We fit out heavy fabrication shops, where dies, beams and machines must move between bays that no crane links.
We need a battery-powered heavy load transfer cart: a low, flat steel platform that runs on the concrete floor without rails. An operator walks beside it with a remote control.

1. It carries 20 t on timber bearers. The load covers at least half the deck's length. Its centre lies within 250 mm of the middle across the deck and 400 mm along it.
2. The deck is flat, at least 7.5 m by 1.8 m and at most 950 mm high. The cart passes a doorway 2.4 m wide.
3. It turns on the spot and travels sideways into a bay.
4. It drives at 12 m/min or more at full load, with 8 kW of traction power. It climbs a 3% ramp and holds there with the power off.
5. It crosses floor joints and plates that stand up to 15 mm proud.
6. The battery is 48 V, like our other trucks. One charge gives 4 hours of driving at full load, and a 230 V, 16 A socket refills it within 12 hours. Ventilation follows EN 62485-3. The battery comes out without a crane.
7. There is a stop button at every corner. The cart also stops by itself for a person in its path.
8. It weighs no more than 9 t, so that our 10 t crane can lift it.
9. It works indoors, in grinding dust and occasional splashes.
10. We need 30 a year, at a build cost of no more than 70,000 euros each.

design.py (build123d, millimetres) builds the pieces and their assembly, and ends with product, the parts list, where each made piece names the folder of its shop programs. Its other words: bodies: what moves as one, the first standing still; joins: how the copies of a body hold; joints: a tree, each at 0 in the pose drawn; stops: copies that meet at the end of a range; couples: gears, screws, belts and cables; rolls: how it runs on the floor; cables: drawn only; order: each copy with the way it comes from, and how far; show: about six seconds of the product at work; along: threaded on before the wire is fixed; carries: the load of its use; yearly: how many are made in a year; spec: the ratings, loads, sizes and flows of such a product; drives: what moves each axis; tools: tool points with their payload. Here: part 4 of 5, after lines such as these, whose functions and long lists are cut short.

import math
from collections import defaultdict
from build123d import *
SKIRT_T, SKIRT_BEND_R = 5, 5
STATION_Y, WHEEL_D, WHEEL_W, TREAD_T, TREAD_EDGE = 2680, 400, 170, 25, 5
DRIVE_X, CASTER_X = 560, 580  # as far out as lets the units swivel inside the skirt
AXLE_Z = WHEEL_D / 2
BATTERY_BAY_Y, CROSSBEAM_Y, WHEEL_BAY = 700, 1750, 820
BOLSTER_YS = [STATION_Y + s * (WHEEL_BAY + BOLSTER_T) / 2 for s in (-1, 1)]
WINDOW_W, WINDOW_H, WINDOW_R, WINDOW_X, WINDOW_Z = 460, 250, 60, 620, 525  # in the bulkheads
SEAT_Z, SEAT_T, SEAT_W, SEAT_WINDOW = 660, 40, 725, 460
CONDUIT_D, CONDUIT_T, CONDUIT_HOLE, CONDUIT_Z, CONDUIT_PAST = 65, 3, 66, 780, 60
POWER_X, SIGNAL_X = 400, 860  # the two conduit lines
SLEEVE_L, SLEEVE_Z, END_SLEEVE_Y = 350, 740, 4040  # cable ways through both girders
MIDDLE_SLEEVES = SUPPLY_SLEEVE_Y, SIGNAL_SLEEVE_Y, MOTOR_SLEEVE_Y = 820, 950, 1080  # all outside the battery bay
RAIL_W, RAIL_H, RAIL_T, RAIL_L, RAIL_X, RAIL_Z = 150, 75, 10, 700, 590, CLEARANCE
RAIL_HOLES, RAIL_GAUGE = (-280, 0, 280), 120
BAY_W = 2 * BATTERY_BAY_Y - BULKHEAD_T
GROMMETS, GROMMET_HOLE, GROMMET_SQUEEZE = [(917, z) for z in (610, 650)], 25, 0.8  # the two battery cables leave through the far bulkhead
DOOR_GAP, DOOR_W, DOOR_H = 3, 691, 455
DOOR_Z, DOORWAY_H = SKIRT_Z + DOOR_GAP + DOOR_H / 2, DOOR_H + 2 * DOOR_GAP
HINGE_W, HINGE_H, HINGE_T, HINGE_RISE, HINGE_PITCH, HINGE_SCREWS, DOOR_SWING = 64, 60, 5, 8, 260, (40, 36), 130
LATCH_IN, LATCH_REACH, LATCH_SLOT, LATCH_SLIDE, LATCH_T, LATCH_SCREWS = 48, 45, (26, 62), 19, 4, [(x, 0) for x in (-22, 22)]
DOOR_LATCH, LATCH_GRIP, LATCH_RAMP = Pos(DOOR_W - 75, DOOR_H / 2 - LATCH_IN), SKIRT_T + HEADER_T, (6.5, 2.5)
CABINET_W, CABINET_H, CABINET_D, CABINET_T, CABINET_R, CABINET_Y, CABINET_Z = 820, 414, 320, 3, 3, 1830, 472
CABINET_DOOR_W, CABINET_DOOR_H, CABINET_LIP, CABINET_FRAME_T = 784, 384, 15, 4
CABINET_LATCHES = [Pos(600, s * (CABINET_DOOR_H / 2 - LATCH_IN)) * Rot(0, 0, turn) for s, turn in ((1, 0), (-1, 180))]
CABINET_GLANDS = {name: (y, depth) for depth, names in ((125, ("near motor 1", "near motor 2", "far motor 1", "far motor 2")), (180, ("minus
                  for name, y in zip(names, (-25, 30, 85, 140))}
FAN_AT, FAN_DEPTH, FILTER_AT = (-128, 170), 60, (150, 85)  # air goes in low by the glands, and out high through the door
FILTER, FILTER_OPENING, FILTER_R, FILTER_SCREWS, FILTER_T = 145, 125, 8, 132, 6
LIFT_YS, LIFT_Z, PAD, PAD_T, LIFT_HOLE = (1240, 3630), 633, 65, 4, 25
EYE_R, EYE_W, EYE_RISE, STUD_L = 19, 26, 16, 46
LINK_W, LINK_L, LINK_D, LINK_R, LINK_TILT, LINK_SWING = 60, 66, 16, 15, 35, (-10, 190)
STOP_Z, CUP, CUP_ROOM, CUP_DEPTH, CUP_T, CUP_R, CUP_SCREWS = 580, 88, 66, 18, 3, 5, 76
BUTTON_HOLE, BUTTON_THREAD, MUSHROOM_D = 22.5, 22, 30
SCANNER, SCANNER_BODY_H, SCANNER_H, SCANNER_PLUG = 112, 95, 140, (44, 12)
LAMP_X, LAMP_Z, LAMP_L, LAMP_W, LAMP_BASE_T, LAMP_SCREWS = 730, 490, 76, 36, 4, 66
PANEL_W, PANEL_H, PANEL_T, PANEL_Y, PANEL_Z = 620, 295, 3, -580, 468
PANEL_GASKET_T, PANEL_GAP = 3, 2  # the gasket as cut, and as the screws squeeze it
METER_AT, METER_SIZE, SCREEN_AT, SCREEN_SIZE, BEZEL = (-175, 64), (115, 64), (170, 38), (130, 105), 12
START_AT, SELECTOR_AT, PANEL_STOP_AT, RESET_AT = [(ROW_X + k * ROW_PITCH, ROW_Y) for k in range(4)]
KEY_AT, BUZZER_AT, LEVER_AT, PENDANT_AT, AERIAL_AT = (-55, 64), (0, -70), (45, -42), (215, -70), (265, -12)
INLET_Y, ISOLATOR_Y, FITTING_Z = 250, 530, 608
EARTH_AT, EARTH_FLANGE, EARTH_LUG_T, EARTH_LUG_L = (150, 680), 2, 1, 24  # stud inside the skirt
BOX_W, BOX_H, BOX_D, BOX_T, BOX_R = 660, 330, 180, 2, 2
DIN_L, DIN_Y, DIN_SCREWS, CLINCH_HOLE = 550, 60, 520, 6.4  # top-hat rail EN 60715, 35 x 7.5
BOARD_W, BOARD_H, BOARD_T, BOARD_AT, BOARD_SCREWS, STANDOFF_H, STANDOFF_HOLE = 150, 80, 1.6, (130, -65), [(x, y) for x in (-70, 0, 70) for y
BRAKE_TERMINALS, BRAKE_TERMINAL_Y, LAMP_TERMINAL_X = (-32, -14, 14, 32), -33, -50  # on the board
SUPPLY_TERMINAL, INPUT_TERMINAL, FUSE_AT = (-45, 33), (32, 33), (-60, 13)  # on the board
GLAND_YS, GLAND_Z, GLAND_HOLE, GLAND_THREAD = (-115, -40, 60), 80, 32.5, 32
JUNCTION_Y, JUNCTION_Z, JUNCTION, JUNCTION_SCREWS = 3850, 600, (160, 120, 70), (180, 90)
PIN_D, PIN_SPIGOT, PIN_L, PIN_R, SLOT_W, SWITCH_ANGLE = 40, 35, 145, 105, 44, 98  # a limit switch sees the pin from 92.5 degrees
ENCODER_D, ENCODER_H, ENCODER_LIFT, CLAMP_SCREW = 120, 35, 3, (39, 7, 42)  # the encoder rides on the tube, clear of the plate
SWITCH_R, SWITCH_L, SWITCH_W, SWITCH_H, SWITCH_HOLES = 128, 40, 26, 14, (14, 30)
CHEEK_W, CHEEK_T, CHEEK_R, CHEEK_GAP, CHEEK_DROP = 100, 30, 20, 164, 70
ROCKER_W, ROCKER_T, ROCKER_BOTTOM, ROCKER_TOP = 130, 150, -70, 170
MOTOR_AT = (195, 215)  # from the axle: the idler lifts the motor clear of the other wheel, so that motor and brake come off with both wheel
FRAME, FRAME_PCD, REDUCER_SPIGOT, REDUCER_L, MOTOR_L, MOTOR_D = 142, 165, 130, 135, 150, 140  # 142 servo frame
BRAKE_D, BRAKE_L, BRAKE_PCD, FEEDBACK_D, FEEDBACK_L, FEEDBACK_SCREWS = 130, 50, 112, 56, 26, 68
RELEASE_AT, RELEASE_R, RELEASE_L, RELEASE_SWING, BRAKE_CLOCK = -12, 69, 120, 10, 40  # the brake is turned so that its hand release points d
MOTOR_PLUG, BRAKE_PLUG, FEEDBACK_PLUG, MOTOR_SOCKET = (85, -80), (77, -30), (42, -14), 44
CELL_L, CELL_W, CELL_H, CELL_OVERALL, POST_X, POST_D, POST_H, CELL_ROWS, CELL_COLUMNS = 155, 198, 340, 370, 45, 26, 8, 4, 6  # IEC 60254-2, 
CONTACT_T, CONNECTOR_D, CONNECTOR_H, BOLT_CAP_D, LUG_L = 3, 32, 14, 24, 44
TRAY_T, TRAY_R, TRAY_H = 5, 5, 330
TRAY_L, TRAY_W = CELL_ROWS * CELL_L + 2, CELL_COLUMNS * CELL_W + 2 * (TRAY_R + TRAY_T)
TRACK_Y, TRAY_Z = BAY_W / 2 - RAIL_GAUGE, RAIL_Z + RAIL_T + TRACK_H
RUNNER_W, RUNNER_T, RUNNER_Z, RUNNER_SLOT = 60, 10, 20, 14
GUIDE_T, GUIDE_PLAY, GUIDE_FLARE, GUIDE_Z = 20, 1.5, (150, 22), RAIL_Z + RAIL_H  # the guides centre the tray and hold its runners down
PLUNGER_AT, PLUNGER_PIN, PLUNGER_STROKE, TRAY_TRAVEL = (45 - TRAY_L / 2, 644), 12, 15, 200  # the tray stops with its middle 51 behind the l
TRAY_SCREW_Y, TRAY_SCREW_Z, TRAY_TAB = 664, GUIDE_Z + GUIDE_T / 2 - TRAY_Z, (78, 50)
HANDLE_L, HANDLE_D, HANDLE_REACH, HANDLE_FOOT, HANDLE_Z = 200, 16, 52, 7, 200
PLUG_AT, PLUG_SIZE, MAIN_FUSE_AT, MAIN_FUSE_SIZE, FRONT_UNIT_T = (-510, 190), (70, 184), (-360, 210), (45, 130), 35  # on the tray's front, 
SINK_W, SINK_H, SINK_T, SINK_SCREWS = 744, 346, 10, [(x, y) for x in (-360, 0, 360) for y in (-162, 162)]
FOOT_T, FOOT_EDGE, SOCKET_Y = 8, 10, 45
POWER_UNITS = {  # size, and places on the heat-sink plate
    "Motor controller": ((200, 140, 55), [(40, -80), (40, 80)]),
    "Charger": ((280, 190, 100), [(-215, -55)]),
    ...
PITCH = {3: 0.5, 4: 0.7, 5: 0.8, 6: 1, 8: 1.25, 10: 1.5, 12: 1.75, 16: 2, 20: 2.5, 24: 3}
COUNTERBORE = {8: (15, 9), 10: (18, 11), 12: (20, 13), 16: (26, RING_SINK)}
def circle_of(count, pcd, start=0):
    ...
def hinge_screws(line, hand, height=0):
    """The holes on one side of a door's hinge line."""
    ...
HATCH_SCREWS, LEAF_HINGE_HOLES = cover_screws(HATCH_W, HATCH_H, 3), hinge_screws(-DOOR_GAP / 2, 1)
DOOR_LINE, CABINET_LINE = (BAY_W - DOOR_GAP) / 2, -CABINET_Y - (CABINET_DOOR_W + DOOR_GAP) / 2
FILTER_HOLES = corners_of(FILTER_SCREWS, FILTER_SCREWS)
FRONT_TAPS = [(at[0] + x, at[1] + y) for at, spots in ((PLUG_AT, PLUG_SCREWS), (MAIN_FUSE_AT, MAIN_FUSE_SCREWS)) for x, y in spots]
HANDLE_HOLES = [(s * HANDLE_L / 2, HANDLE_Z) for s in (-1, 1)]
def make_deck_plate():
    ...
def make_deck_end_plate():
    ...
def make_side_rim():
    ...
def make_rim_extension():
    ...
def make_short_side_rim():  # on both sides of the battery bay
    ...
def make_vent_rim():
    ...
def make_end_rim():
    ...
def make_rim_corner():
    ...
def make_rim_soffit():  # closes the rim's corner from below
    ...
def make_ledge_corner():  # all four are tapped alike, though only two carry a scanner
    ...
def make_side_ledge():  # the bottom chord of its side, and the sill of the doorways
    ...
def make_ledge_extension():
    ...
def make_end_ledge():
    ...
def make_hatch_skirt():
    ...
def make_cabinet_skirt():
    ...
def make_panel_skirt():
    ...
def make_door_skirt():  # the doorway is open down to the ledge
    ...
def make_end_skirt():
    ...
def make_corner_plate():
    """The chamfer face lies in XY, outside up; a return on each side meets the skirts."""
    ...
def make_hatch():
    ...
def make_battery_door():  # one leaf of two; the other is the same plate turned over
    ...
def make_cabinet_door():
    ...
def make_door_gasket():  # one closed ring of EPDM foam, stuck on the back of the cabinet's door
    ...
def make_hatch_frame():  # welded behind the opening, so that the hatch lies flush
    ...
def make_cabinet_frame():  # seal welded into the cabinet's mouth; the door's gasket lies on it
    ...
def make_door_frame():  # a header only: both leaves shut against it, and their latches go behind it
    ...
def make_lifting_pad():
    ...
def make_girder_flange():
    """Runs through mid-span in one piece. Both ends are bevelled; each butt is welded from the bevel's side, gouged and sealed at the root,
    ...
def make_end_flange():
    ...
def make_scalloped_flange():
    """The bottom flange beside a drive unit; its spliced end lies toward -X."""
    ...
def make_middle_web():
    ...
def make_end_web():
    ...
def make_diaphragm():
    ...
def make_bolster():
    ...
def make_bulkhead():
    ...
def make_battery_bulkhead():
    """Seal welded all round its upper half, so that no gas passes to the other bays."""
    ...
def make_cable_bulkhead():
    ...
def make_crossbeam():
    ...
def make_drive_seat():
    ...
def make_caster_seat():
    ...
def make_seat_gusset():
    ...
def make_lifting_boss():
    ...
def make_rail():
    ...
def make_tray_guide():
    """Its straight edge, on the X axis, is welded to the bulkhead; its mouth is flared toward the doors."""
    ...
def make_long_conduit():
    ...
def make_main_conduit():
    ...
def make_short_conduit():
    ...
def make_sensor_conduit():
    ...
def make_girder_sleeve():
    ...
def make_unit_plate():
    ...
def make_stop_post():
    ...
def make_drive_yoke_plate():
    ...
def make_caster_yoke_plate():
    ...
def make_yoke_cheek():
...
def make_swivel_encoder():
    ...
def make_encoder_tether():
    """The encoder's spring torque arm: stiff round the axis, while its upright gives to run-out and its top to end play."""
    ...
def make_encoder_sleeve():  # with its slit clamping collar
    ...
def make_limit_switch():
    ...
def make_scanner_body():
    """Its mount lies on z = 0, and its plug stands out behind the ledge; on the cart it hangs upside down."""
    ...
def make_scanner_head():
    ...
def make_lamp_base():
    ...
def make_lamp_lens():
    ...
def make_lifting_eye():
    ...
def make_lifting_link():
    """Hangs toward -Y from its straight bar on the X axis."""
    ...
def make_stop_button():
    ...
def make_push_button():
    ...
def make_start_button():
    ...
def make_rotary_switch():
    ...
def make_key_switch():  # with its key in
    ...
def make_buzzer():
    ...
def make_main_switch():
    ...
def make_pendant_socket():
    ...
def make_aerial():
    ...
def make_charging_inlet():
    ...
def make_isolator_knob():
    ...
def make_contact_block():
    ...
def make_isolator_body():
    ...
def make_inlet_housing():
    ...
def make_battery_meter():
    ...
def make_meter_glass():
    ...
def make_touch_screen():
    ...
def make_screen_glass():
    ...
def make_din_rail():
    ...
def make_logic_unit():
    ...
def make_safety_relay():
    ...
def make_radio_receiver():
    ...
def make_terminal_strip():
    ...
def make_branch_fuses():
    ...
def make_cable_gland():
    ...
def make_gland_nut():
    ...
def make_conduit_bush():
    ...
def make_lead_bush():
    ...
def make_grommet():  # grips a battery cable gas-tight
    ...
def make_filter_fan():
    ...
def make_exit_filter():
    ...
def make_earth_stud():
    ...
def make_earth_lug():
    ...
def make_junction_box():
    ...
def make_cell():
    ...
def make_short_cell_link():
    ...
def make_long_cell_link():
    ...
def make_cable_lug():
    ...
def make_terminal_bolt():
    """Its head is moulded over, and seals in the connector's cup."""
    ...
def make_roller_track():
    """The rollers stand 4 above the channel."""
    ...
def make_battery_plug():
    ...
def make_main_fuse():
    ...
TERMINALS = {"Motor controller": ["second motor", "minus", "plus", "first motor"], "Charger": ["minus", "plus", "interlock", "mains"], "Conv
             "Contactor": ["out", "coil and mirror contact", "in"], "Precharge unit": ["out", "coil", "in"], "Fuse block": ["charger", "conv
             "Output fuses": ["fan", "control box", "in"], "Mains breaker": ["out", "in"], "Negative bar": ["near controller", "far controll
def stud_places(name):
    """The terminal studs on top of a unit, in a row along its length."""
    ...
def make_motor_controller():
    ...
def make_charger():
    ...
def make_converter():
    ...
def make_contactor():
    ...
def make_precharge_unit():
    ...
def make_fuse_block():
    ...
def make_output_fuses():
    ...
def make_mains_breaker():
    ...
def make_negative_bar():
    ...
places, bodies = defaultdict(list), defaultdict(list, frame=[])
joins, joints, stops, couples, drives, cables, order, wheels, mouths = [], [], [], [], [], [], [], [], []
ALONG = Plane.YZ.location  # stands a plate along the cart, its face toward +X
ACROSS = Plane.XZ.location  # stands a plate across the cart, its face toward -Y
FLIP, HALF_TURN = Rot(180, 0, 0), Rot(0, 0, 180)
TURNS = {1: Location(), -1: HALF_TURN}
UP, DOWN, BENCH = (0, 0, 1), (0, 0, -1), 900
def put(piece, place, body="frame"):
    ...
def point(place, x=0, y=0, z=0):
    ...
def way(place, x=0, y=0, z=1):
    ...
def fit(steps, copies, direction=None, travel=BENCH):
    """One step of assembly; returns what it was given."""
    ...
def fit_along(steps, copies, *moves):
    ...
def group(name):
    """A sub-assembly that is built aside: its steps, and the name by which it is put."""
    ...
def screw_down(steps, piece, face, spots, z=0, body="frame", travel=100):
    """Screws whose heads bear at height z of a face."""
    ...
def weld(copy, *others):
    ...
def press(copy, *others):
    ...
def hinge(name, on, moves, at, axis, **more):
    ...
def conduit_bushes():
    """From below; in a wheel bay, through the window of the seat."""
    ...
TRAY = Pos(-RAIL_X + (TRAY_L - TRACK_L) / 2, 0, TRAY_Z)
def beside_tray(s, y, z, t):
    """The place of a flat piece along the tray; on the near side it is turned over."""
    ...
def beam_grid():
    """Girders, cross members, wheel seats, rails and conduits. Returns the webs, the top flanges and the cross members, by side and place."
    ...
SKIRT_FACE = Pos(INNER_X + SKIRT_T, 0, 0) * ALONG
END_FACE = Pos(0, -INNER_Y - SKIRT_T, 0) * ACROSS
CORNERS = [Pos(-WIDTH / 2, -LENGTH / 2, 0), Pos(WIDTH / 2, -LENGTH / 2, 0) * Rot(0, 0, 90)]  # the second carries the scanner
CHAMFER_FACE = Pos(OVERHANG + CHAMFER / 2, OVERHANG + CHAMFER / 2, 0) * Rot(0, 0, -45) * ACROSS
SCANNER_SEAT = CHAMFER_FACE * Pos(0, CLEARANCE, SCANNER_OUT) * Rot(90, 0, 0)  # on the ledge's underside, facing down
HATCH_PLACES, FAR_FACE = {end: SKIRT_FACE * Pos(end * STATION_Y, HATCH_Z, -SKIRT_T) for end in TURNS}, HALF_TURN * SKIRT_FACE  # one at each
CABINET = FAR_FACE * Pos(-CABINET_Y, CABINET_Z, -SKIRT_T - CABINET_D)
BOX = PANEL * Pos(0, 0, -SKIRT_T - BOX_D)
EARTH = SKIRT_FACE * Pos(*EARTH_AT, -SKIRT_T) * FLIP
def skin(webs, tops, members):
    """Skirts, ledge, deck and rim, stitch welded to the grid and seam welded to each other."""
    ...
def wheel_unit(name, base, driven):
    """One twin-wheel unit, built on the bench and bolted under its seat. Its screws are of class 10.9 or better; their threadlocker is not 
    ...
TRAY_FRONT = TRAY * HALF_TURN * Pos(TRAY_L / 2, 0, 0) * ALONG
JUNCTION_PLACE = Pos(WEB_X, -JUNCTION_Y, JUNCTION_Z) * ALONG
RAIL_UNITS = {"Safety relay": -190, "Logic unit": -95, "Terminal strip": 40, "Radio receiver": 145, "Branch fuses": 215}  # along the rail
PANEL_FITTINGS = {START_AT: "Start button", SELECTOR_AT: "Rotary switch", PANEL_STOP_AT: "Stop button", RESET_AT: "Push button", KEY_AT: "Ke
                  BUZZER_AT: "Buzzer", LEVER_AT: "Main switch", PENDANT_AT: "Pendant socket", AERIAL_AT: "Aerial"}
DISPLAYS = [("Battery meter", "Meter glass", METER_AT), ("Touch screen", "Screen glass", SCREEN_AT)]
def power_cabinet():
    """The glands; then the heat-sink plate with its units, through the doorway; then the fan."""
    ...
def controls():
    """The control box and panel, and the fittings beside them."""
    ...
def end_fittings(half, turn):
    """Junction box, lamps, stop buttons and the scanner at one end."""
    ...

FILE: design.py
def battery():
    """24 cells in series, up and down the columns; both ends lie next to the doors, where the fuse and the plug are. No live metal is bare, and 43 of air lie over the bolts' caps.
    To change the battery: pull the plug, undo two screws, draw the tray to its stop, set a roller stand under it and lift both plungers."""
    fit(order, [put("Roller track", Pos(-RAIL_X, s * TRACK_Y, RAIL_Z + RAIL_T)) for s in (-1, 1)], UP, 20)
    screw_down(order, "Cap screw M8x25", Pos(-RAIL_X, 0, TRAY_Z), [(x, s * TRACK_Y) for s in (-1, 1) for x in RAIL_HOLES], -4 - COUNTERBORE[8][1])
    for x, z in GROMMETS:
        hole = Pos(-x, BAY_W / 2, z) * ACROSS
        fit_along(order, press(put("Grommet", hole), "Cable bulkhead-1"), way(hole, z=200), (0, 0, -BENCH))
    steps, tray_group = group("battery")
    tray, front = fit(steps, put("Tray body", TRAY)), TRAY_FRONT
    fit(steps, weld(put("Tray back", TRAY * Pos(TRAY_L / 2, 0, 0) * ALONG), tray), (1, 0, 0))
    wall = fit(steps, weld(put("Tray front", front), tray), (-1, 0, 0))
    for s in TURNS:
        fit(steps, weld(put("Tray runner", beside_tray(s, TRAY_W / 2, RUNNER_Z, RUNNER_T)), tray, wall), (0, s, 0))
    posts, top = [], TRAY * Pos(0, 0, TRAY_T + CELL_H + POST_H)
    for column in range(CELL_COLUMNS):
        heading, y = (-1) ** column, (column - (CELL_COLUMNS - 1) / 2) * CELL_W
        for row in range(CELL_ROWS):
            x = heading * (row - (CELL_ROWS - 1) / 2) * CELL_L
            joins.append([fit(steps, put("Cell", TRAY * Pos(x, y, TRAY_T) * TURNS[heading]), UP), tray, "rests"])
            posts += [(x - heading * POST_X, y), (x + heading * POST_X, y)]
    links = [put("Short cell link", top * Pos(min(a, b))) if a[1] == b[1] else put("Long cell link", top * Pos(a) * Rot(0, 0, 90)) for a, b in zip(posts[1::2], posts[2::2])]
    lugs = [top * Pos(post) * Rot(0, 0, turn) for post, turn in ((posts[0], 90), (posts[-1], -90))]
    fit(steps, links + [put("Cable lug", lug) for lug in lugs], UP)
    screw_down(steps, "Terminal bolt M10x20", top, posts, CONTACT_T)
    fit(steps, [put(piece, front * Pos(*at, TRAY_T)) for piece, at in (("Battery plug", PLUG_AT), ("Main fuse", MAIN_FUSE_AT), ("Tray handle", (0, HANDLE_Z)))], way(front))
    screw_down(steps, "Cap screw M5x40", front, FRONT_TAPS, TRAY_T + FRONT_UNIT_T)
    screw_down(steps, "Button screw M6x12", front, HANDLE_HOLES, TRAY_T + HANDLE_FOOT)
    fit(order, tray_group, (-1, 0, 0))
    for s, name in ((-1, "near tray stop"), (1, "far tray stop")):
        seat = TRAY * Pos(PLUNGER_AT[0], s * PLUNGER_AT[1], GUIDE_Z + GUIDE_T - TRAY_Z)
        pair = fit_along(order, [put("Plunger body", seat), put("Plunger pin", seat, name)], (0, 0, 60), (-BENCH, 0, 0))
        joints.append({"name": name, "type": "slide", "on": "frame", "moves": name, "at": point(seat), "axis": list(UP), "range": [0, PLUNGER_STROKE], "holds_by": pair})
    screw_down(order, "Cap screw M10x30", front, [(s * TRAY_SCREW_Y, TRAY_SCREW_Z) for s in (-1, 1)], TRAY_T)
    return [point(lug, LUG_L, 0, CONNECTOR_H / 2 - 1) for lug in lugs]


def door(name, piece, line, hand, latches, frame, gasket=None):
    """Hangs a leaf on a hinge line of the far side; it reaches from there toward hand, and its latches go behind the frame."""
    out, turn, (steps, hung) = way(line), line * TURNS[hand], group(name)
    leaf = line * Pos(hand * DOOR_GAP / 2, 0) * (Pos(0, 0, -SKIRT_T) if hand > 0 else Rot(0, 180, 0))
    knuckles = [turn * Pos(0, s * HINGE_PITCH / 2) for s in (-1, 1)]
    plate = bearing = fit(steps, put(piece, leaf, name))
    if gasket:
        bearing = fit(steps, put("Door gasket", leaf * gasket, name), way(line, z=-1))
        joins.append([bearing, plate, "glue"])
    for knuckle in knuckles:
        fit(steps, [put("Hinge wing", knuckle, name), put("Hinge leaf", knuckle)], out)
    screw_down(steps, "Button screw M6x10", turn, hinge_screws(0, 1), HINGE_T, name)
    fit(order, hung, out)
    screw_down(order, "Button screw M6x10", turn, hinge_screws(0, -1), HINGE_T)
    cams = {}
    for latch, side in zip(latches, (" latch", " lower latch")):
        seat = leaf * latch * (Pos(0, 0, SKIRT_T) if hand > 0 else Rot(0, 180, 0))
        cams[name + side] = fit_along(order, [put("Latch plate", seat, name), put("Latch cam", seat, name + side)], way(seat, 0, -LATCH_SLIDE, 0), way(seat, z=BENCH)), point(seat)
        screw_down(order, "Button screw M5x10", seat, LATCH_SCREWS, LATCH_T, name)
    hinge(name, "frame", name, point(line, z=HINGE_RISE), way(turn, 0, -1, 0), range=[0, DOOR_SWING], after=dict.fromkeys(cams, 90), holds_by=[cams[name + " latch"][0][1], frame])
    for cam, (pair, at) in cams.items():
        hinge(cam, name, cam, at, out, range=[0, 90], holds_by=pair)
    stops.append({"joint": name, "at": 0, "between": [bearing, frame]})
    return leaf


def doors():
    for name, hand in (("far battery door", 1), ("near battery door", -1)):
        door(name, "Battery door", FAR_FACE * Pos(-hand * DOOR_LINE, DOOR_Z), hand, [DOOR_LATCH], "Door frame-1")
    leaf = door(name := "cabinet door", "Cabinet door", FAR_FACE * Pos(CABINET_LINE, CABINET_Z), 1, CABINET_LATCHES, "Cabinet frame-1", Pos(CABINET_DOOR_W / 2, 0) * FLIP)
    outlet = leaf * Pos(*FILTER_AT, SKIRT_T)
    fit(order, put("Exit filter", outlet, name), way(outlet))
    screw_down(order, "Button screw M4x10", outlet, FILTER_HOLES, FILTER_T, name)


def covers_and_lifting_points():
    for place in [turn * hatch for turn in TURNS.values() for hatch in HATCH_PLACES.values()]:
        fit(order, put("Hatch", place), way(place))
        screw_down(order, "Painted screw M6x12", place, HATCH_SCREWS, SKIRT_T)
    for side, turn in TURNS.items():
        for k, y in enumerate((-LIFT_YS[1], -LIFT_YS[0], LIFT_YS[0], LIFT_YS[1]), 1):
            face, name = turn * SKIRT_FACE * Pos(y, LIFT_Z), f"{'right' if side > 0 else 'left'} lifting link {k}"
            eye, tilt = face * Pos(0, 0, PAD_T), LINK_TILT if side > 0 and k % 2 == 0 else 0
            fit(order, put("Lifting pad", face), way(face))
            pair = fit(order, [put("Lifting eye", eye), put("Lifting link", eye * Pos(0, 0, EYE_RISE) * Rot(-tilt, 0, 0), name)], way(face))
            hinge(name, "frame", name, point(eye, z=EYE_RISE), way(face, -1, 0, 0), range=[end - tilt for end in LINK_SWING], holds_by=pair)  # by the unit's own spring


UNITS = {"near drive": Pos(DRIVE_X, -STATION_Y, 0), "far drive": HALF_TURN * Pos(DRIVE_X, -STATION_Y, 0),
         "near caster": Pos(-CASTER_X, -STATION_Y, 0), "far caster": Pos(CASTER_X, STATION_Y, 0)}
skin(*beam_grid())
conduit_bushes()
for unit_name, unit_base in UNITS.items():
    wheel_unit(unit_name, unit_base, driven="drive" in unit_name)
controls()
power_cabinet()
for end_half, end_turn in TURNS.items():
    end_fittings(end_half, end_turn)
BATTERY_ENDS = battery()
doors()
covers_and_lifting_points()


# ---------------------------------------------------------------- wiring
# 48 V rail: 24 sealed gel cells, 440 Ah; 190 A at rated power, 380 A for seconds. 70 mm2 through the 300 A fuse and the plug on the tray, the isolator
#   and the main contactor to two dual controllers (2 x 150 A peak each), and back over the negative bar. Neither pole touches the frame.
# Precharge: 22 ohm and a relay across the contactor, on a 5 A fuse. It fills the controllers' capacitors for 2 s before the contactor closes.
# Mains: 230 V 14 A from the inlet's sealed housing through a 16 A breaker with 30 mA trip to the charger, whose case its cord earths; the frame has its own stud.
#   The charger's 50 A reach the battery through a 63 A fuse and the isolator. While it has mains, its interlock holds the safety relay open.
# 24 V rail: converter, 15 A, fed through a 16 A fuse. Its output is fused at once: 1 A to the cabinet's fan, and 10 A to the control box, 2 x 2.5 mm2, for 7.8 A of load.
#   Behind the main switch each branch has a fast fuse that the converter's 15 A blows: logic unit with its buttons 2 A, safety relay 2 A, brakes 6.3 A on 1.5 mm2,
#   receiver 1 A, displays 1 A, pendant 1 A, lamps 1 A, and each end's trunk 2 A, half of what its M12 contacts and 0.34 mm2 leads bear.
# Motors: each on one channel of its unit's controller, 3 x 10 mm2, 48 A rated and 96 A peak; its encoder returns to the same channel.
# Brakes: 24 V 1.25 A each, from the four low-side switches of the driver board, whose supply comes through the safety relay and a 6.3 A fuse.
#   A hand lever frees a brake only while it is held, so none can be left off; a dead cart is charged where it stands, or lifted by its eight points.
# Stops: the five stop buttons, the pendant's stop and the receiver's stop output, which also opens on loss of signal, reach the programmable safety relay in two channels.
#   It takes safe torque off from both controllers, and drops the contactor, the precharge and the board's supply, so the drives are dead twice over and the brakes close.
#   It can't be reset until the contactor's mirror contact reports it open.
# Scanners: each has its own pair of inputs on the safety relay, through the junction boxes and trunks. The relay arms only the fields that face the direction
#   which receiver or pendant ask for, so the cart can always back away; the key, held over against its spring, mutes both scanners
#   and holds the controllers to creep speed. The relay ends the muting after 30 s, and won't reset while the key's contacts are closed.
# Swivel encoders and limit switches: inputs of the logic unit, through the junction boxes. Lamps: the board's fifth switch, through the trunks.
# The logic unit commands both controllers over CAN. The cabinet's fan, 60 m3/h, carries off their and the charger's 300 W at 15 degrees of rise.
# Apart from the 48 V leads and the earth wire, each cable has several cores and carries both poles; its plug or ferrules are left out

def lead(d, *corners, finish="black rubber"):
    """A cable through corners, each a point on the frame or (body, point), bent round at a little over three diameters."""
    on = [corner if isinstance(corner[0], str) else ("frame", corner) for corner in corners]
    spots = [Vector(*spot) for _, spot in on]
    runs = [(b - a).normalized() for a, b in zip(spots, spots[1:])]
    through = [(on[0][0], spots[0], runs[0])]
    for (body, _), spot, before, after in zip(on[1:], spots[1:], runs, runs[1:]):
        reach = max(3.3 * d * math.tan(math.radians(before.get_angle(after)) / 2), d)
        through += [(body, spot - before * reach, before), (body, spot + after * reach, after)]
    through.append((on[-1][0], spots[-1], runs[-1]))
    cables.append({"d": d, "finish": finish, "through": [[body, [round(v, 2) for v in spot], [round(v, 4) for v in run]] for body, spot, run in through]})


def beside(line, offset):
    """The corners of a cable that runs in a bundle, at an offset from the start of the bundle's middle line."""
    spots = [Vector(*spot) for spot in line]
    runs = [(b - a).normalized() for a, b in zip(spots, spots[1:])]
    corners = [spots[0] + Vector(*offset)]
    for spot, before, after in zip(spots[1:], runs, runs[1:] + runs[-1:]):
        corners.append(corners[-1] + before * (spot - corners[-1]).dot(before + after) / before.dot(before + after))
    return [tuple(corner) for corner in corners]


def on_unit(piece, x, y, copy=0):
    """A point on top of a unit of the heat-sink plate, in the cabinet's own measures."""
    size, spots = POWER_UNITS[piece]
    return spots[copy][0] + x, spots[copy][1] + y, CABINET_T + SINK_T + size[2]


def stud(piece, terminal, copy=0):
    return on_unit(piece, stud_places(piece)[TERMINALS[piece].index(terminal)], 0, copy)


def controller_socket(copy, name):
    return on_unit("Motor controller", *{"first encoder": (45, -SOCKET_Y), "second encoder": (45, SOCKET_Y), "bus": (-45, -SOCKET_Y), "safe torque off": (-45, SOCKET_Y)}[name], copy)


def above(spot, z):
    return spot[0], spot[1], z


def arch(d, a, b, z, finish):
    """From one terminal in the cabinet to another."""
    lead(d, *[point(CABINET, *spot) for spot in (a, above(a, z), above(b, z), b)], finish=finish)


def gland_line(gland, inside, outside, dy=0, dz=0):
    """The straight run through a gland of the cabinet; outside, it goes on through the bulkhead's window."""
    y, depth = CABINET_GLANDS[gland]
    return [point(CABINET, CABINET_W / 2 + x, y + dy, depth + dz) for x in (-inside, outside)]


def rising(terminal, z):
    return [point(CABINET, *spot) for spot in (terminal, above(terminal, z))]


def sleeve_line(y, dy=0, dz=0):
    """The straight run through a girder sleeve, from the battery's side to the panel's."""
    return [(s * (SLEEVE_L / 2 + 65), y + dy, SLEEVE_Z + dz) for s in (-1, 1)]


def rail_terminal(piece, x=0, lower=True):
    """A terminal on the shoulder of a unit on the rail, in the box's own measures."""
    reach, height = {"Safety relay": (42, 82), "Logic unit": (37, 62), "Terminal strip": (20, 38), "Radio receiver": (37, 52), "Branch fuses": (30, 48)}[piece]
    return RAIL_UNITS[piece] + x, DIN_Y + (-reach if lower else reach), BOX_T + height


def board_terminal(x, y):
    return BOARD_AT[0] + x, BOARD_AT[1] + y, STANDOFF_H + BOARD_T


def out_of_box(start, gland, dy, dz):
    """From a terminal in the control box through one of its glands."""
    y, z = GLAND_YS[gland] + dy, GLAND_Z + dz
    return [point(BOX, *spot) for spot in (start, above(start, max(z, start[2] + 25)), (BOX_W / 2 - 50, y, z), (BOX_W / 2 + 85, y, z))]


def window_line(gland, dy=0, dz=0):
    """From a gland of the control box through the window of the middle bulkhead."""
    x, z = WINDOW_X + 130 + 2 * dz, WINDOW_Z - 50 + 50 * gland + 2 * dy
    return [(x, -60, z), (x, 120, z)]

def drive_wiring(end, copy):
    """Motor, brake and encoder cables of one drive unit: through the conduit, down the swivel's tube, and out between the yoke's cheeks, over its stop bars."""
    base, half, yoke, rocker = UNITS[end + " drive"], HALF_TURN if copy else Location(), end + " drive yoke", end + " drive rocker"
    motor = Pos(ROCKER_W / 2, 0, AXLE_Z) * ALONG * Pos(*MOTOR_AT, -REDUCER_L)
    brake = motor * Pos(0, 0, -MOTOR_L) * Rot(0, 0, BRAKE_CLOCK)
    power = motor * Pos(-MOTOR_SOCKET, *MOTOR_PLUG) * Rot(0, -90, 0)
    coil, feedback = [brake * Pos(0, top, along - z) * Rot(-90, 0, 0) for (top, along), z in ((BRAKE_PLUG, 0), (FEEDBACK_PLUG, BRAKE_L))]
    kinds = [(16, (6, 12), 495, power, 135, "orange rubber"), (5, (-10, 19), 517, coil, 30, "black rubber"), (6, (-18, 8), 517, feedback, 60, "green rubber")]
    for k, (s, turn) in enumerate(TURNS.items()):
        for kind, (d, (a, b), z, socket, reach, finish) in enumerate(kinds):
            side, x, level = base * turn, POWER_X + s * a, CONDUIT_Z + s * b
            in_line = lambda y: point(half, x, -y if copy else y, level)
            if kind == 1:
                offset = 8 * copy - 4, 4 * s
                start = out_of_box(board_terminal(BRAKE_TERMINALS[2 * copy + k], BRAKE_TERMINAL_Y), 0, *offset) + window_line(0, *offset)
                if copy:
                    start += [(start[-1][0], SIGNAL_SLEEVE_Y + 20, start[-1][2]), *sleeve_line(SIGNAL_SLEEVE_Y, 20, 4 * s)[::-1], in_line(SIGNAL_SLEEVE_Y + 20)]
                else:
                    start.append(in_line(BATTERY_BAY_Y / 2))
            else:
                gland, nth, dy = f"{end} motor {k + 1}", ("first", "second")[k], 8.5 if kind else -3
                terminal = controller_socket(copy, nth + " encoder") if kind else stud("Motor controller", nth + " motor", copy)
                start = rising(terminal, CABINET_GLANDS[gland][1]) + gland_line(gland, 200, 300, dy)
                start += [in_line(MOTOR_SLEEVE_Y - 20 * kind - 20 * k)] if copy else [*sleeve_line(MOTOR_SLEEVE_Y, s * a, s * b), in_line(MOTOR_SLEEVE_Y + s * a)]
            tube = point(side, a, b)
            loop = [point(half, x, -BOLSTER_YS[0] - 130, level), point(half, x + DRIVE_X - POWER_X + 110, -STATION_Y + 170, level), above(tube, level)]
            window = [(yoke, point(side, -2 * CHEEK_W / 3 - 20 * kind, b, z))] if kind else []
            lead(d, *start, *loop, (yoke, above(tube, z)), *window, (rocker, point(side * socket, z=reach)), (rocker, point(side * socket)), finish=finish)


def junction_socket(turn, i, j, out=110):
    return [point(turn * JUNCTION_PLACE, 40 * i, 30 * j, JUNCTION[2] + z) for z in (12, out)]


def end_wiring(turn):
    """From a junction box to the stops, lamps and scanner of its end, and to the sensors of its drive unit."""
    def behind(face, z, reach=120):
        return point(turn * face, z=z - reach), point(turn * face, z=z)

    def across(dy):
        return [point(turn, s * 330, dy - END_SLEEVE_Y, SLEEVE_Z) for s in (1, -1)]

    stop = [behind(corner * CHAMFER_FACE * Pos(0, STOP_Z), -CUP_DEPTH - CUP_T - 42) for corner in CORNERS]
    lamp = [behind(END_FACE * Pos(s * LAMP_X, LAMP_Z), 0) for s in (-1, 1)]
    lead(6, *junction_socket(turn, -1, 1), *across(6), *stop[0], finish="yellow rubber")
    lead(5, *junction_socket(turn, -1, 0, 140), *across(-6), *lamp[0])
    lead(6, *junction_socket(turn, 0, 0, 200), *stop[1], finish="yellow rubber")
    lead(5, *junction_socket(turn, -1, -1), *lamp[1])
    lead(6, *junction_socket(turn, 0, -1), *[point(turn * CORNERS[1] * SCANNER_SEAT, 0, -SCANNER_PLUG[0], -z) for z in (130, SCANNER_PLUG[1])], finish="yellow rubber")
    top = turn * UNITS["near drive"] * Pos(0, 0, SEAT_Z)
    plug = ENCODER_LIFT + ENCODER_H / 2 + 4
    ends = [[point(top, -140, 0, 140), point(top, -140, 0, plug), point(top, -ENCODER_D / 2 - 16, 0, plug)]]
    ends += [[point(top * Rot(0, 0, s * SWITCH_ANGLE), SWITCH_R + SWITCH_L - 5, 8, z) for z in (100, SWITCH_H + 6)] for s in (-1, 1)]
    for j, end in zip((1, 0, -1), ends):
        x = POWER_X - 10 * j
        lead(5, *junction_socket(turn, 1, j, 120), *[point(turn, x, y, CONDUIT_Z) for y in (-LIFT_YS[1] - 110, 110 - BOLSTER_YS[1])], *end, finish="grey rubber")


def from_skirt(y, z, depth, dy, dz):
    """From the back of a fitting beside the panel, under the crossbeam and through the girders."""
    back = [point(SKIRT_FACE, y, z, -SKIRT_T - reach) for reach in (depth, depth + 110)]
    return [*back, (POWER_X + 60, SUPPLY_SLEEVE_Y + dy, z + dz), *sleeve_line(SUPPLY_SLEEVE_Y, dy, dz)[::-1]]


def battery_wiring():
    """From the end cells through fuse and plug, out through the bulkhead's grommets, and by way of the isolator to the cabinet."""
    on_front = lambda x, z: point(TRAY_FRONT, x, z, TRAY_T + FRONT_UNIT_T / 2)
    (plug_x, plug_z), (fuse_x, fuse_z), red = PLUG_AT, MAIN_FUSE_AT, "red rubber"
    minus_x, plus_x, plug_end, fuse_end = plug_x - PLUG_SIZE[0] / 4, plug_x + PLUG_SIZE[0] / 4, PLUG_SIZE[1] / 2, MAIN_FUSE_SIZE[1] / 2
    minus, plus = BATTERY_ENDS
    over_wall = lambda lug, x: [lug, (lug[0], lug[1] - math.copysign(28, lug[1]), lug[2]), above(on_front(x, 0), lug[2])]
    lead(14, *over_wall(minus, -fuse_x), on_front(-fuse_x, 25), on_front(minus_x, 25), on_front(minus_x, plug_z - plug_end))
    lead(14, *over_wall(plus, fuse_x), on_front(fuse_x, fuse_z + fuse_end), finish=red)
    lead(14, on_front(fuse_x, fuse_z - fuse_end), on_front(fuse_x, 48), on_front(plus_x, 48), on_front(plus_x, plug_z - plug_end), finish=red)
    minus, plus = [[on_front(x, plug_z + plug_end), on_front(x, z - TRAY_Z), (-hole_x, BATTERY_BAY_Y + 70, z)] for x, (hole_x, z) in zip((minus_x, plus_x), GROMMETS)]
    lead(14, *minus, *gland_line("minus", 60, 420)[::-1], *rising(stud("Negative bar", "battery"), 130)[::-1])
    lead(14, *plus, *from_skirt(ISOLATOR_Y - 18, FITTING_Z + 18, 60, -10, 12)[::-1], finish=red)
    lead(14, *from_skirt(ISOLATOR_Y + 18, FITTING_Z - 18, 60, 10, -12), *gland_line("plus", 70, 520)[::-1], *rising(stud("Contactor", "in"), 180)[::-1], finish=red)


def power_wiring():
    red, black, blue, feed, output = "red rubber", "black rubber", "blue rubber", stud("Contactor", "in"), stud("Contactor", "out")
    for copy, terminal in enumerate(("near controller", "far controller")):
        arch(14, output, stud("Motor controller", "plus", copy), 160, red)
        arch(14, stud("Negative bar", terminal), stud("Motor controller", "minus", copy), 245, black)
    arch(9, feed, stud("Fuse block", "feed"), 150, red)
    arch(4, stud("Fuse block", "precharge"), stud("Precharge unit", "in"), 90, red)
    arch(4, stud("Precharge unit", "out"), output, 125, red)
    for d, unit, z in ((8, "Charger", 262), (5, "Converter", 274)):
        arch(d, stud("Fuse block", unit.lower()), stud(unit, "plus"), z, red)
        arch(d, stud("Negative bar", unit.lower()), stud(unit, "minus"), z, black)
    fan = [point(CABINET, CABINET_W / 2 - FAN_DEPTH - x, FAN_AT[0] + 50, FAN_AT[1] + 50) for x in (40, 0)]
    arch(5, stud("Converter", "24 V"), stud("Output fuses", "in"), 125, red)
    lead(4, *rising(stud("Output fuses", "fan"), 285), *fan, finish="grey rubber")
    lead(9, *from_skirt(INLET_Y, FITTING_Z, 60, -12, -10), *gland_line("mains", 110, 560)[::-1], *rising(stud("Mains breaker", "in"), 200)[::-1], finish=blue)
    arch(9, stud("Mains breaker", "out"), stud("Charger", "mains"), 160, blue)
    earth = [point(SKIRT_FACE, INLET_Y - 9, FITTING_Z + 11, -SKIRT_T - z) for z in (60, 110)]
    lug = [point(EARTH, EARTH_LUG_L + x, 0, EARTH_FLANGE + EARTH_LUG_T + z) for x, z in ((45, 10), (15, 0), (0, 0))]
    lead(4, *earth, *lug, finish="#8fb31d rubber")


def end_trunk(s):
    """From the terminal strip, over the units on the rail and out through the upper gland on one side of the control box."""
    start = rail_terminal("Terminal strip", 50 * s, lower=False)
    run = [(s * (BOX_W / 2 + x), GLAND_YS[2], z) for x, z in ((-120, 133), (-55, GLAND_Z), (85, GLAND_Z))]
    return [point(BOX, *spot) for spot in (start, above(start, 133), *run)]


def control_wiring():
    grey = "grey rubber"
    targets = [(7, rail_terminal("Terminal strip", 50), stud("Output fuses", "control box")), (5, rail_terminal("Safety relay", 12), stud("Contactor", "coil and mirror contact")),
               (4, rail_terminal("Safety relay", -18), stud("Precharge unit", "coil")), (4, rail_terminal("Safety relay", 6), stud("Charger", "interlock")),
               *[(5, rail_terminal("Logic unit", 40 + 15 * copy), controller_socket(copy, "bus")) for copy in (0, 1)],
               *[(4, rail_terminal("Safety relay", 12 + 6 * copy, False), controller_socket(copy, "safe torque off")) for copy in (0, 1)]]
    window = window_line(1)
    trunk = [*out_of_box((0, 0, 0), 1, 0, 0)[-2:], window[0], (window[0][0], SIGNAL_SLEEVE_Y, window[0][2]), *sleeve_line(SIGNAL_SLEEVE_Y)[::-1], *gland_line("control", 70, 420)[::-1]]
    for k, ((d, start, end), (dy, dz)) in enumerate(zip(targets, [(0, 0)] + circle_of(len(targets) - 1, 16))):
        lead(d, *out_of_box(start, 1, dy, dz)[:2], *beside(trunk, way(BOX, 0, dy, dz)), *rising(end, 185 + 6 * k)[::-1], finish=grey)
    near, far = end_trunk(-1), end_trunk(1)
    lead(11, *near, (SIGNAL_X, near[-1][1] - 60, CONDUIT_Z), (SIGNAL_X, -JUNCTION_Y, CONDUIT_Z), *reversed(junction_socket(TURNS[1], 0, 1, 260)), finish=grey)
    lead(11, *far, (SIGNAL_X, far[-1][1], CONDUIT_Z), (SIGNAL_X, JUNCTION_Y, CONDUIT_Z), (POWER_X, END_SLEEVE_Y, SLEEVE_Z + 14), (-POWER_X - 30, END_SLEEVE_Y, SLEEVE_Z + 14),
         *reversed(junction_socket(TURNS[-1], 0, 1, 220)), finish=grey)
    rear, fuse = BOX_D + SKIRT_T + PANEL_GAP, lambda way_no, lower=False: rail_terminal("Branch fuses", 6 * way_no - 30, lower)
    served = {PANEL_STOP_AT: ("Safety relay", -12), KEY_AT: ("Safety relay", -6), RESET_AT: ("Safety relay", 0), LEVER_AT: ("Terminal strip", 0), PENDANT_AT: ("Terminal strip", 25), AERIAL_AT: ("Radio receiver", 20)}
    pairs = [((*at, rear - 42), rail_terminal(*served.get(at, ("Logic unit", 12 * k - 55)))) for k, at in enumerate(PANEL_FITTINGS)]
    pairs += [((*at, rear + PANEL_T - 35), rail_terminal("Logic unit", x, lower=False)) for (_, _, at), x in zip(DISPLAYS, (20, 35))]
    pairs += [(board_terminal(*INPUT_TERMINAL), rail_terminal("Logic unit", 28)), (board_terminal(LAMP_TERMINAL_X, BRAKE_TERMINAL_Y), fuse(9, lower=True)),
              (rail_terminal("Radio receiver", 0, False), rail_terminal("Logic unit", 50, False)), (rail_terminal("Terminal strip", -35, False), rail_terminal("Logic unit", -25, False)),
              (rail_terminal("Terminal strip", -20, False), rail_terminal("Safety relay", -6, False)), (rail_terminal("Radio receiver", -20, False), rail_terminal("Safety relay", -18, False)),
              ((*PENDANT_AT, rear - 42), rail_terminal("Safety relay", -12, False)), (rail_terminal("Logic unit", -50, False), rail_terminal("Safety relay", 6, False))]
    fused = [rail_terminal("Logic unit", -10, False), rail_terminal("Safety relay", 0, False), rail_terminal("Safety relay", 21, False), rail_terminal("Radio receiver", 20, False),
             *[rail_terminal("Terminal strip", x, False) for x in (20, 28, -42, 42, 0)]]  # on the strip: displays, pendant, near trunk, far trunk, lamps
    pairs += [(fuse(k), load) for k, load in enumerate(fused, 1)] + [((SCREEN_AT[0] + 20, SCREEN_AT[1], rear + PANEL_T - 35), rail_terminal("Terminal strip", 38))]
    pairs += [(rail_terminal("Terminal strip", 12), fuse(1, lower=True)), (board_terminal(*SUPPLY_TERMINAL), rail_terminal("Safety relay", 18))]
    full_current = [(*LEVER_AT, rear - 42), fuse(3), *[a for a, _ in pairs[-2:]]]
    for a, b in pairs:
        lead(6 if a in full_current else 4, *[point(BOX, *spot) for spot in (a, above(a, 122), above(b, 122), b)], finish="blue rubber")


drive_wiring("near", 0)
drive_wiring("far", 1)
for end_turn in TURNS.values():
    end_wiring(end_turn)
battery_wiring()
power_wiring()
control_wiring()


def copies(name, piece):
    return [place * piece for place in places[name]]


if __name__ == "__main__":
    assembly = Compound(children=[
        *copies("Middle web", make_middle_web()),  # Middle web
        *copies("End web", make_end_web()),  # End web
        *copies("Girder flange", make_girder_flange()),  # Girder flange
        *copies("End flange", make_end_flange()),  # End flange
        *copies("Scalloped flange", make_scalloped_flange()),  # Scalloped flange
        *copies("Diaphragm", make_diaphragm()),  # Diaphragm
        *copies("Bulkhead", make_bulkhead()),  # Bulkhead
        *copies("Battery bulkhead", make_battery_bulkhead()),  # Battery bulkhead
        *copies("Cable bulkhead", make_cable_bulkhead()),  # Cable bulkhead
        *copies("Crossbeam", make_crossbeam()),  # Crossbeam
        *copies("Bolster", make_bolster()),  # Bolster
        *copies("Caster seat", make_caster_seat()),  # Caster seat
        *copies("Seat gusset", make_seat_gusset()),  # Seat gusset
        *copies("Drive seat", make_drive_seat()),  # Drive seat
        *copies("Lifting boss", make_lifting_boss()),  # Lifting boss
        *copies("Rail", make_rail()),  # Rail
        *copies("Tray guide", make_tray_guide()),  # Tray guide
        *copies("Main conduit", make_main_conduit()),  # Main conduit
        *copies("Short conduit", make_short_conduit()),  # Short conduit
        *copies("Long conduit", make_long_conduit()),  # Long conduit
        *copies("Sensor conduit", make_sensor_conduit()),  # Sensor conduit
        *copies("Girder sleeve", make_girder_sleeve()),  # Girder sleeve
        *copies("Control box", make_control_box()),  # Control box
        *copies("Clinch nut", make_clinch_nut()),  # Clinch nut
        *copies("Standoff", make_standoff()),  # Standoff
        *copies("Panel skirt", make_panel_skirt()),  # Panel skirt
        *copies("Earth stud", make_earth_stud()),  # Earth stud
        *copies("Hatch skirt", make_hatch_skirt()),  # Hatch skirt
        *copies("Hatch frame", make_hatch_frame()),  # Hatch frame
        *copies("Door skirt", make_door_skirt()),  # Door skirt
        *copies("Door frame", make_door_frame()),  # Door frame
        *copies("Cabinet skirt", make_cabinet_skirt()),  # Cabinet skirt
        *copies("Cabinet frame", make_cabinet_frame()),  # Cabinet frame
        *copies("Cabinet body", make_cabinet_body()),  # Cabinet body
        *copies("Cabinet plate", make_cabinet_plate()),  # Cabinet plate
        *copies("Cabinet floor", make_cabinet_floor()),  # Cabinet floor
        *copies("End skirt", make_end_skirt()),  # End skirt
        *copies("Corner plate", make_corner_plate()),  # Corner plate
        *copies("Side ledge", make_side_ledge()),  # Side ledge
        *copies("Ledge extension", make_ledge_extension()),  # Ledge extension
        *copies("End ledge", make_end_ledge()),  # End ledge
        *copies("Ledge corner", make_ledge_corner()),  # Ledge corner
        *copies("Deck end plate", make_deck_end_plate()),  # Deck end plate
        *copies("Deck plate", make_deck_plate()),  # Deck plate
        *copies("Side rim", make_side_rim()),  # Side rim
        *copies("Rim extension", make_rim_extension()),  # Rim extension
        *copies("Short side rim", make_short_side_rim()),  # Short side rim
        *copies("Vent rim", make_vent_rim()),  # Vent rim
        *copies("End rim", make_end_rim()),  # End rim
        *copies("Rim soffit", make_rim_soffit()),  # Rim soffit
        *copies("Rim corner", make_rim_corner()),  # Rim corner
        *copies("Conduit bush", make_conduit_bush()),  # Conduit bush
        *copies("Drive yoke plate", make_drive_yoke_plate()),  # Drive yoke plate
        *copies("Yoke cheek", make_yoke_cheek()),  # Yoke cheek
        *copies("Stop bar", make_stop_bar()),  # Stop bar
        *copies("Cable tube", make_cable_tube()),  # Cable tube
        *copies("Switch pin", make_switch_pin()),  # Switch pin
        *copies("Unit plate", make_unit_plate()),  # Unit plate
        *copies("Stop post", make_stop_post()),  # Stop post
        *copies("Rocker", make_rocker()),  # Rocker
        *copies("Pivot bush", make_pivot_bush()),  # Pivot bush
        *copies("Drive axle", make_drive_axle()),  # Drive axle
        *copies("Caster axle", make_caster_axle()),  # Caster axle
        *copies("Motor plate", make_motor_plate()),  # Motor plate
        *copies("Reducer case", make_reducer_case()),  # Reducer case
        *copies("Reducer output", make_reducer_output()),  # Reducer output
        *copies("Reducer input", make_reducer_input()),  # Reducer input
        *copies("Motor case", make_motor_case()),  # Motor case
        *copies("Motor stator", make_motor_stator()),  # Motor stator
        *copies("Motor rotor", make_motor_rotor()),  # Motor rotor
        *copies("Brake magnet", make_brake_magnet()),  # Brake magnet
        *copies("Brake armature", make_brake_armature()),  # Brake armature
        *copies("Brake disc", make_brake_disc()),  # Brake disc
        *copies("Release lever", make_release_lever()),  # Release lever
        *copies("Motor encoder", make_motor_encoder()),  # Motor encoder
        *copies("Encoder disc", make_encoder_disc()),  # Encoder disc
        *copies("Pinion", make_pinion()),  # Pinion
        *copies("Idler pin", make_idler_pin()),  # Idler pin
        *copies("Idler", make_idler()),  # Idler
        *copies("Needle bearing", make_needle_bearing()),  # Needle bearing
        *copies("Pinion retainer", make_pinion_retainer()),  # Pinion retainer
        *copies("Guard back", make_guard_back()),  # Guard back
        *copies("Guard band", make_guard_band()),  # Guard band
        *copies("Guard cap", make_guard_cap()),  # Guard cap
        *copies("Guard seal", make_guard_seal()),  # Guard seal
        *copies("Blanking plug", make_blanking_plug()),  # Blanking plug
        *copies("Wheel core", make_wheel_core()),  # Wheel core
        *copies("Tread", make_tread()),  # Tread
        *copies("Bearing cup", make_bearing_cup()),  # Bearing cup
        *copies("Bearing cone", make_bearing_cone()),  # Bearing cone
        *copies("Lip seal", make_lip_seal()),  # Lip seal
        *copies("Wheel gear", make_wheel_gear()),  # Wheel gear
        *copies("Hub cap", make_hub_cap()),  # Hub cap
        *copies("O-ring", make_o_ring()),  # O-ring
        *copies("Tab washer", make_tab_washer()),  # Tab washer
        *copies("Lock nut", make_lock_nut()),  # Lock nut
        *copies("Pivot pin", make_pivot_pin()),  # Pivot pin
        *copies("Keeper plate", make_keeper_plate()),  # Keeper plate
        *copies("Grease nipple", make_grease_nipple()),  # Grease nipple
        *copies("Slewing inner ring", make_inner_ring()),  # Slewing inner ring
        *copies("Slewing outer ring", make_outer_ring()),  # Slewing outer ring
        *copies("Swivel encoder", make_swivel_encoder()),  # Swivel encoder
        *copies("Encoder sleeve", make_encoder_sleeve()),  # Encoder sleeve
        *copies("Encoder tether", make_encoder_tether()),  # Encoder tether
        *copies("Limit switch", make_limit_switch()),  # Limit switch
        *copies("Caster yoke plate", make_caster_yoke_plate()),  # Caster yoke plate
        *copies("Cable gland", make_cable_gland()),  # Cable gland
        *copies("Gland nut", make_gland_nut()),  # Gland nut
        *copies("DIN rail", make_din_rail()),  # DIN rail
        *copies("Safety relay", make_safety_relay()),  # Safety relay
        *copies("Logic unit", make_logic_unit()),  # Logic unit
        *copies("Terminal strip", make_terminal_strip()),  # Terminal strip
        *copies("Radio receiver", make_radio_receiver()),  # Radio receiver
        *copies("Branch fuses", make_branch_fuses()),  # Branch fuses
        *copies("Driver board", make_driver_board()),  # Driver board
        *copies("Control panel", make_control_panel()),  # Control panel
        *copies("Panel gasket", make_panel_gasket()),  # Panel gasket
        *copies("Battery meter", make_battery_meter()),  # Battery meter
        *copies("Meter glass", make_meter_glass()),  # Meter glass
        *copies("Touch screen", make_touch_screen()),  # Touch screen
        *copies("Screen glass", make_screen_glass()),  # Screen glass
        *copies("Start button", make_start_button()),  # Start button
        *copies("Rotary switch", make_rotary_switch()),  # Rotary switch
        *copies("Key switch", make_key_switch()),  # Key switch
        *copies("Stop button", make_stop_button()),  # Stop button
        *copies("Push button", make_push_button()),  # Push button
        *copies("Buzzer", make_buzzer()),  # Buzzer
        *copies("Main switch", make_main_switch()),  # Main switch
        *copies("Pendant socket", make_pendant_socket()),  # Pendant socket
        *copies("Aerial", make_aerial()),  # Aerial
        *copies("Contact block", make_contact_block()),  # Contact block
        *copies("Charging inlet", make_charging_inlet()),  # Charging inlet
        *copies("Inlet housing", make_inlet_housing()),  # Inlet housing
        *copies("Isolator knob", make_isolator_knob()),  # Isolator knob
        *copies("Isolator body", make_isolator_body()),  # Isolator body
        *copies("Earth lug", make_earth_lug()),  # Earth lug
        *copies("Nylon nut", make_nylon_nut()),  # Nylon nut
        *copies("Heat sink plate", make_heat_sink_plate()),  # Heat sink plate
        *copies("Motor controller", make_motor_controller()),  # Motor controller
        *copies("Charger", make_charger()),  # Charger
        *copies("Converter", make_converter()),  # Converter
        *copies("Contactor", make_contactor()),  # Contactor
        *copies("Precharge unit", make_precharge_unit()),  # Precharge unit
        *copies("Fuse block", make_fuse_block()),  # Fuse block
        *copies("Output fuses", make_output_fuses()),  # Output fuses
        *copies("Mains breaker", make_mains_breaker()),  # Mains breaker
        *copies("Negative bar", make_negative_bar()),  # Negative bar
        *copies("Filter fan", make_filter_fan()),  # Filter fan
        *copies("Junction box", make_junction_box()),  # Junction box
        *copies("Lead bush", make_lead_bush()),  # Lead bush
        *copies("Lamp base", make_lamp_base()),  # Lamp base
        *copies("Lamp lens", make_lamp_lens()),  # Lamp lens
        *copies("Stop cup", make_stop_cup()),  # Stop cup
        *copies("Scanner body", make_scanner_body()),  # Scanner body
        *copies("Scanner head", make_scanner_head()),  # Scanner head
        *copies("Roller track", make_roller_track()),  # Roller track
        *copies("Grommet", make_grommet()),  # Grommet
        *copies("Tray body", make_tray_body()),  # Tray body
        *copies("Tray back", make_tray_back()),  # Tray back
        *copies("Tray front", make_tray_front()),  # Tray front
        *copies("Tray runner", make_tray_runner()),  # Tray runner
        *copies("Cell", make_cell()),  # Cell
        *copies("Short cell link", make_short_cell_link()),  # Short cell link
        *copies("Long cell link", make_long_cell_link()),  # Long cell link
        *copies("Cable lug", make_cable_lug()),  # Cable lug
        *copies("Battery plug", make_battery_plug()),  # Battery plug
        *copies("Main fuse", make_main_fuse()),  # Main fuse
        *copies("Tray handle", make_tray_handle()),  # Tray handle
        *copies("Plunger body", make_plunger_body()),  # Plunger body
        *copies("Plunger pin", make_plunger_pin()),  # Plunger pin
        *copies("Hatch", make_hatch()),  # Hatch
        *copies("Battery door", make_battery_door()),  # Battery door
        *copies("Cabinet door", make_cabinet_door()),  # Cabinet door
        *copies("Door gasket", make_door_gasket()),  # Door gasket
        *copies("Hinge leaf", make_hinge_leaf()),  # Hinge leaf
        *copies("Hinge wing", make_hinge_wing()),  # Hinge wing
        *copies("Latch plate", make_latch_plate()),  # Latch plate
        *copies("Latch cam", make_latch_cam()),  # Latch cam
        *copies("Exit filter", make_exit_filter()),  # Exit filter
        *copies("Lifting pad", make_lifting_pad()),  # Lifting pad
        *copies("Lifting eye", make_lifting_eye()),  # Lifting eye
        *copies("Lifting link", make_lifting_link()),  # Lifting link
        *copies("Button screw M3x8", make_button_screw(3, 8)),  # Button screw M3x8
        *copies("Button screw M3x10", make_button_screw(3, 10)),  # Button screw M3x10
        *copies("Button screw M4x10", make_button_screw(4, 10)),  # Button screw M4x10
        *copies("Button screw M5x6", make_button_screw(5, 6)),  # Button screw M5x6
        *copies("Button screw M5x10", make_button_screw(5, 10)),  # Button screw M5x10
        *copies("Button screw M6x10", make_button_screw(6, 10)),  # Button screw M6x10
        *copies("Button screw M6x12", make_button_screw(6, 12)),  # Button screw M6x12
        *copies("Cap screw M4x12", make_cap_screw(4, 12)),  # Cap screw M4x12
        *copies("Cap screw M4x16", make_cap_screw(4, 16)),  # Cap screw M4x16
        *copies("Cap screw M5x10", make_cap_screw(5, 10)),  # Cap screw M5x10
        *copies("Cap screw M5x16", make_cap_screw(5, 16)),  # Cap screw M5x16
        *copies("Cap screw M5x25", make_cap_screw(5, 25)),  # Cap screw M5x25
        *copies("Cap screw M5x40", make_cap_screw(5, 40)),  # Cap screw M5x40
        *copies("Cap screw M6x16", make_cap_screw(6, 16)),  # Cap screw M6x16
        *copies("Cap screw M6x60", make_cap_screw(6, 60)),  # Cap screw M6x60
        *copies("Cap screw M8x25", make_cap_screw(8, 25)),  # Cap screw M8x25
        *copies("Cap screw M8x30", make_cap_screw(8, 30)),  # Cap screw M8x30
        *copies("Cap screw M10x30", make_cap_screw(10, 30)),  # Cap screw M10x30
        *copies("Cap screw M12x30", make_cap_screw(12, 30)),  # Cap screw M12x30
        *copies("Cap screw M12x50", make_cap_screw(12, 50)),  # Cap screw M12x50
        *copies("Cap screw M16x55", make_cap_screw(16, 55)),  # Cap screw M16x55
        *copies("Cap screw M16x65", make_cap_screw(16, 65)),  # Cap screw M16x65
        *copies("Cap screw M20x55", make_cap_screw(20, 55)),  # Cap screw M20x55
        *copies("Countersunk screw M6x20", make_countersunk_screw(6, 20)),  # Countersunk screw M6x20
        *copies("Dark screw M3x8", make_button_screw(3, 8)),  # Dark screw M3x8
        *copies("Dowel 12x40", make_dowel(12, 40)),  # Dowel 12x40
        *copies("Dowel 16x50", make_dowel(16, 50)),  # Dowel 16x50
        *copies("Painted screw M6x12", make_button_screw(6, 12)),  # Painted screw M6x12
        *copies("Panel screw M5x10", make_button_screw(5, 10)),  # Panel screw M5x10
        *copies("Retainer screw M12x30", make_countersunk_screw(12, 30)),  # Retainer screw M12x30
        *copies("Terminal bolt M10x20", make_terminal_bolt()),  # Terminal bolt M10x20
    ])


YELLOW, BLACK, BLUE, RED, GREY = "#f3c716 paint", "#1d1d1f paint", "#1747a0 paint", "#8e1611 paint", "#c8cfd6 paint"
S235, S355, GEAR_STEEL = "mild steel S235", "structural steel S355", "case-hardening steel 16MnCr5"

MADE = {
    (S235, YELLOW): ["Deck plate", "Deck end plate", "Side rim", "End rim", "Rim corner", "Rim soffit", "Side ledge", "End ledge", "Ledge corner", "Ledge extension", "Hatch skirt",
                     "Panel skirt", "Door skirt", "End skirt", "Corner plate", "Hatch", "Battery door", "Hatch frame", "Door frame", "Crossbeam", "Rail",
                     "Long conduit", "Main conduit", "Short conduit", "Sensor conduit", "Girder sleeve", "Control box", "Short side rim", "Vent rim", "Tray guide",
                     "Cabinet skirt", "Cabinet frame", "Cabinet body", "Cabinet plate", "Cabinet floor", "Cabinet door", "Rim extension"],
    (S355, YELLOW): ["Girder flange", "End flange", "Scalloped flange", "Middle web", "End web", "Diaphragm", "Bolster", "Bulkhead", "Battery bulkhead", "Cable bulkhead",
                     "Drive seat", "Caster seat", "Seat gusset", "Lifting boss"],
    (S355, BLACK): ["Unit plate", "Stop post", "Drive yoke plate", "Caster yoke plate", "Yoke cheek", "Stop bar", "Rocker", "Motor plate", "Lifting pad"],
    (S235, BLACK): ["Guard back", "Guard band", "Guard cap", "Tray body", "Tray back", "Tray front", "Tray runner"],
    (S235, "zinc steel"): ["Keeper plate", "Cable tube", "Switch pin", "Pinion retainer"],
    (S235, RED): ["Hub cap"],
    (S235, GREY): ["Control panel"],
    ("alloy steel 42CrMo4", "steel"): ["Drive axle", "Caster axle", "Pivot pin"],
    (GEAR_STEEL, "steel"): ["Wheel gear", "Idler", "Idler pin", "Pinion"],
    ("cast steel", BLUE): ["Wheel core"],
    ("rubber", "#6d7838 plastic"): ["Tread"],
    ("phosphor bronze", "bronze"): ["Pivot bush"],
    ("felt", "grey felt"): ["Guard seal"],
    ("foam", "black rubber"): ["Door gasket", "Panel gasket"],  # closed-cell EPDM
    ("aluminium 5052-H32", "aluminium"): ["Heat sink plate"],
    ("PA12", "#2f8fee plastic"): ["Stop cup"],
    ("FR4", "green plastic"): ["Driver board"],
}
STANDARDS = {"Cap screw": "ISO4762", "Button screw": "ISO7380", "Painted screw": "ISO7380", "Panel screw": "ISO7380", "Dark screw": "ISO7380", "Countersunk screw": "ISO10642",
             "Retainer screw": "ISO10642", "Dowel": "ISO2338"}
SCREW_FINISHES = {"Painted screw": YELLOW, "Panel screw": GREY, "Dark screw": "blackened steel", "Countersunk screw": RED}


def standard(piece):
    kind, _, size = piece.rpartition(" ")
    return {"bought": f"{STANDARDS[kind]} {size}"} | ({"finish": SCREW_FINISHES[kind]} if kind in SCREW_FINISHES else {})


def bought(name, finish, grams, material="steel", threads=()):
    return {"bought": name, "finish": finish, "material": material, "grams": grams} | ({"threads": list(threads)} if threads else {})


def tapped(d, spots, start, end, pitch=None, male=False):
    return [{"male": male, "d": d, "pitch": pitch or PITCH[d], "from": [x, y, start], "to": [x, y, end]} for x, y in spots]


def panel_fitting(name, finish, grams=30):
    return bought(name, finish, grams, "plastic", tapped(BUTTON_THREAD, [(0, 0)], 0, -14, 1, male=True))


BEARING, SLEWING_RING = "tapered roller bearing 32016 X, 80 x 125 x 29", "sealed four-point ball slewing ring bearing 010.25.355"
REDUCER = "two-stage planetary reducer for pinion drives, 142 frame, 70:1, 850 N m, 1700 N m peak, splined shaft in tapered rollers, 14 kN radial, 21 kN peak"
MOTOR = "brushless motor 48 V 2 kW, 1500 rpm, 12.7 N m, 25 N m peak"
BRAKE, FEEDBACK = "spring-applied brake 24 V 30 W, 16 N m, with spring-return hand release", "incremental encoder 5 V, 1024 lines"
ANGLE_ENCODER, LIFTING_POINT = "hollow-shaft absolute encoder 24 V, 65 bore, with spring torque arm", "lifting point M24, 3.15 t, its link held by a friction spring"
SCANNER_UNIT, LAMP = "safety laser scanner 24 V 7 W, type 3 to IEC 61496-3, 275 degrees, 9 m protective field, switchable fields, on its levelling mount", "LED strobe lamp 24 V 2 W"
METER, SCREEN = "battery meter 24 V with CAN", "touch screen 24 V 4 W"
HINGE, LATCH = "surface hinge 64 x 60 with a stop at 130 degrees", "lockable quarter-turn latch on a sealed plate, IP65, with detents and a ramped cam"
PLUNGER = "index plunger M20 x 1.5, pin 12, stroke 15, with rest position"
BLOCK_THREAD = tapped(BUTTON_THREAD, [(0, 0)], 0, -14, 1)
BOUGHT = {
    "Clinch nut": {"bought": "CLINCH M5"},
    "Standoff": {"bought": f"STANDOFF M3x{STANDOFF_H}"},
    "O-ring": {"bought": "ORING 119x3", "material": "rubber NBR"},
    "Nylon nut": {"bought": "ISO7040 M6"},
    "Earth stud": bought("earthing weld stud M6 x 10 with flange", "steel", 5, threads=tapped(6, [(0, 0)], EARTH_FLANGE, EARTH_FLANGE + 10, male=True)),
    "Earth lug": bought("ring lug 2.5 mm2, M6", "tin", 2, "copper"),
    "Lead bush": bought("push-in cable bush for a 12 mm hole", "black plastic", 1, "PA6"),
    "Grease nipple": bought("grease nipple DIN 71412 A M10 x 1", "zinc steel", 8, threads=tapped(10, [(0, 0)], 0, -6, 1, male=True)),
    "Blanking plug": bought("snap-in blanking plug for a 25 mm hole", "black plastic", 4, "LDPE"),
    "Bearing cone": bought(BEARING, "steel", 920),
    "Bearing cup": bought(BEARING, "steel", 370),
    "Needle bearing": bought("needle roller bearing NK 40/30, 40 x 50 x 30", "steel", 130),
    "Lip seal": bought("shaft seal DIN 3760 A 95 x 125 x 12", "black rubber", 90, "rubber NBR"),
    "Tab washer": bought("tab washer DIN 5406 MB 16", "steel", 46),
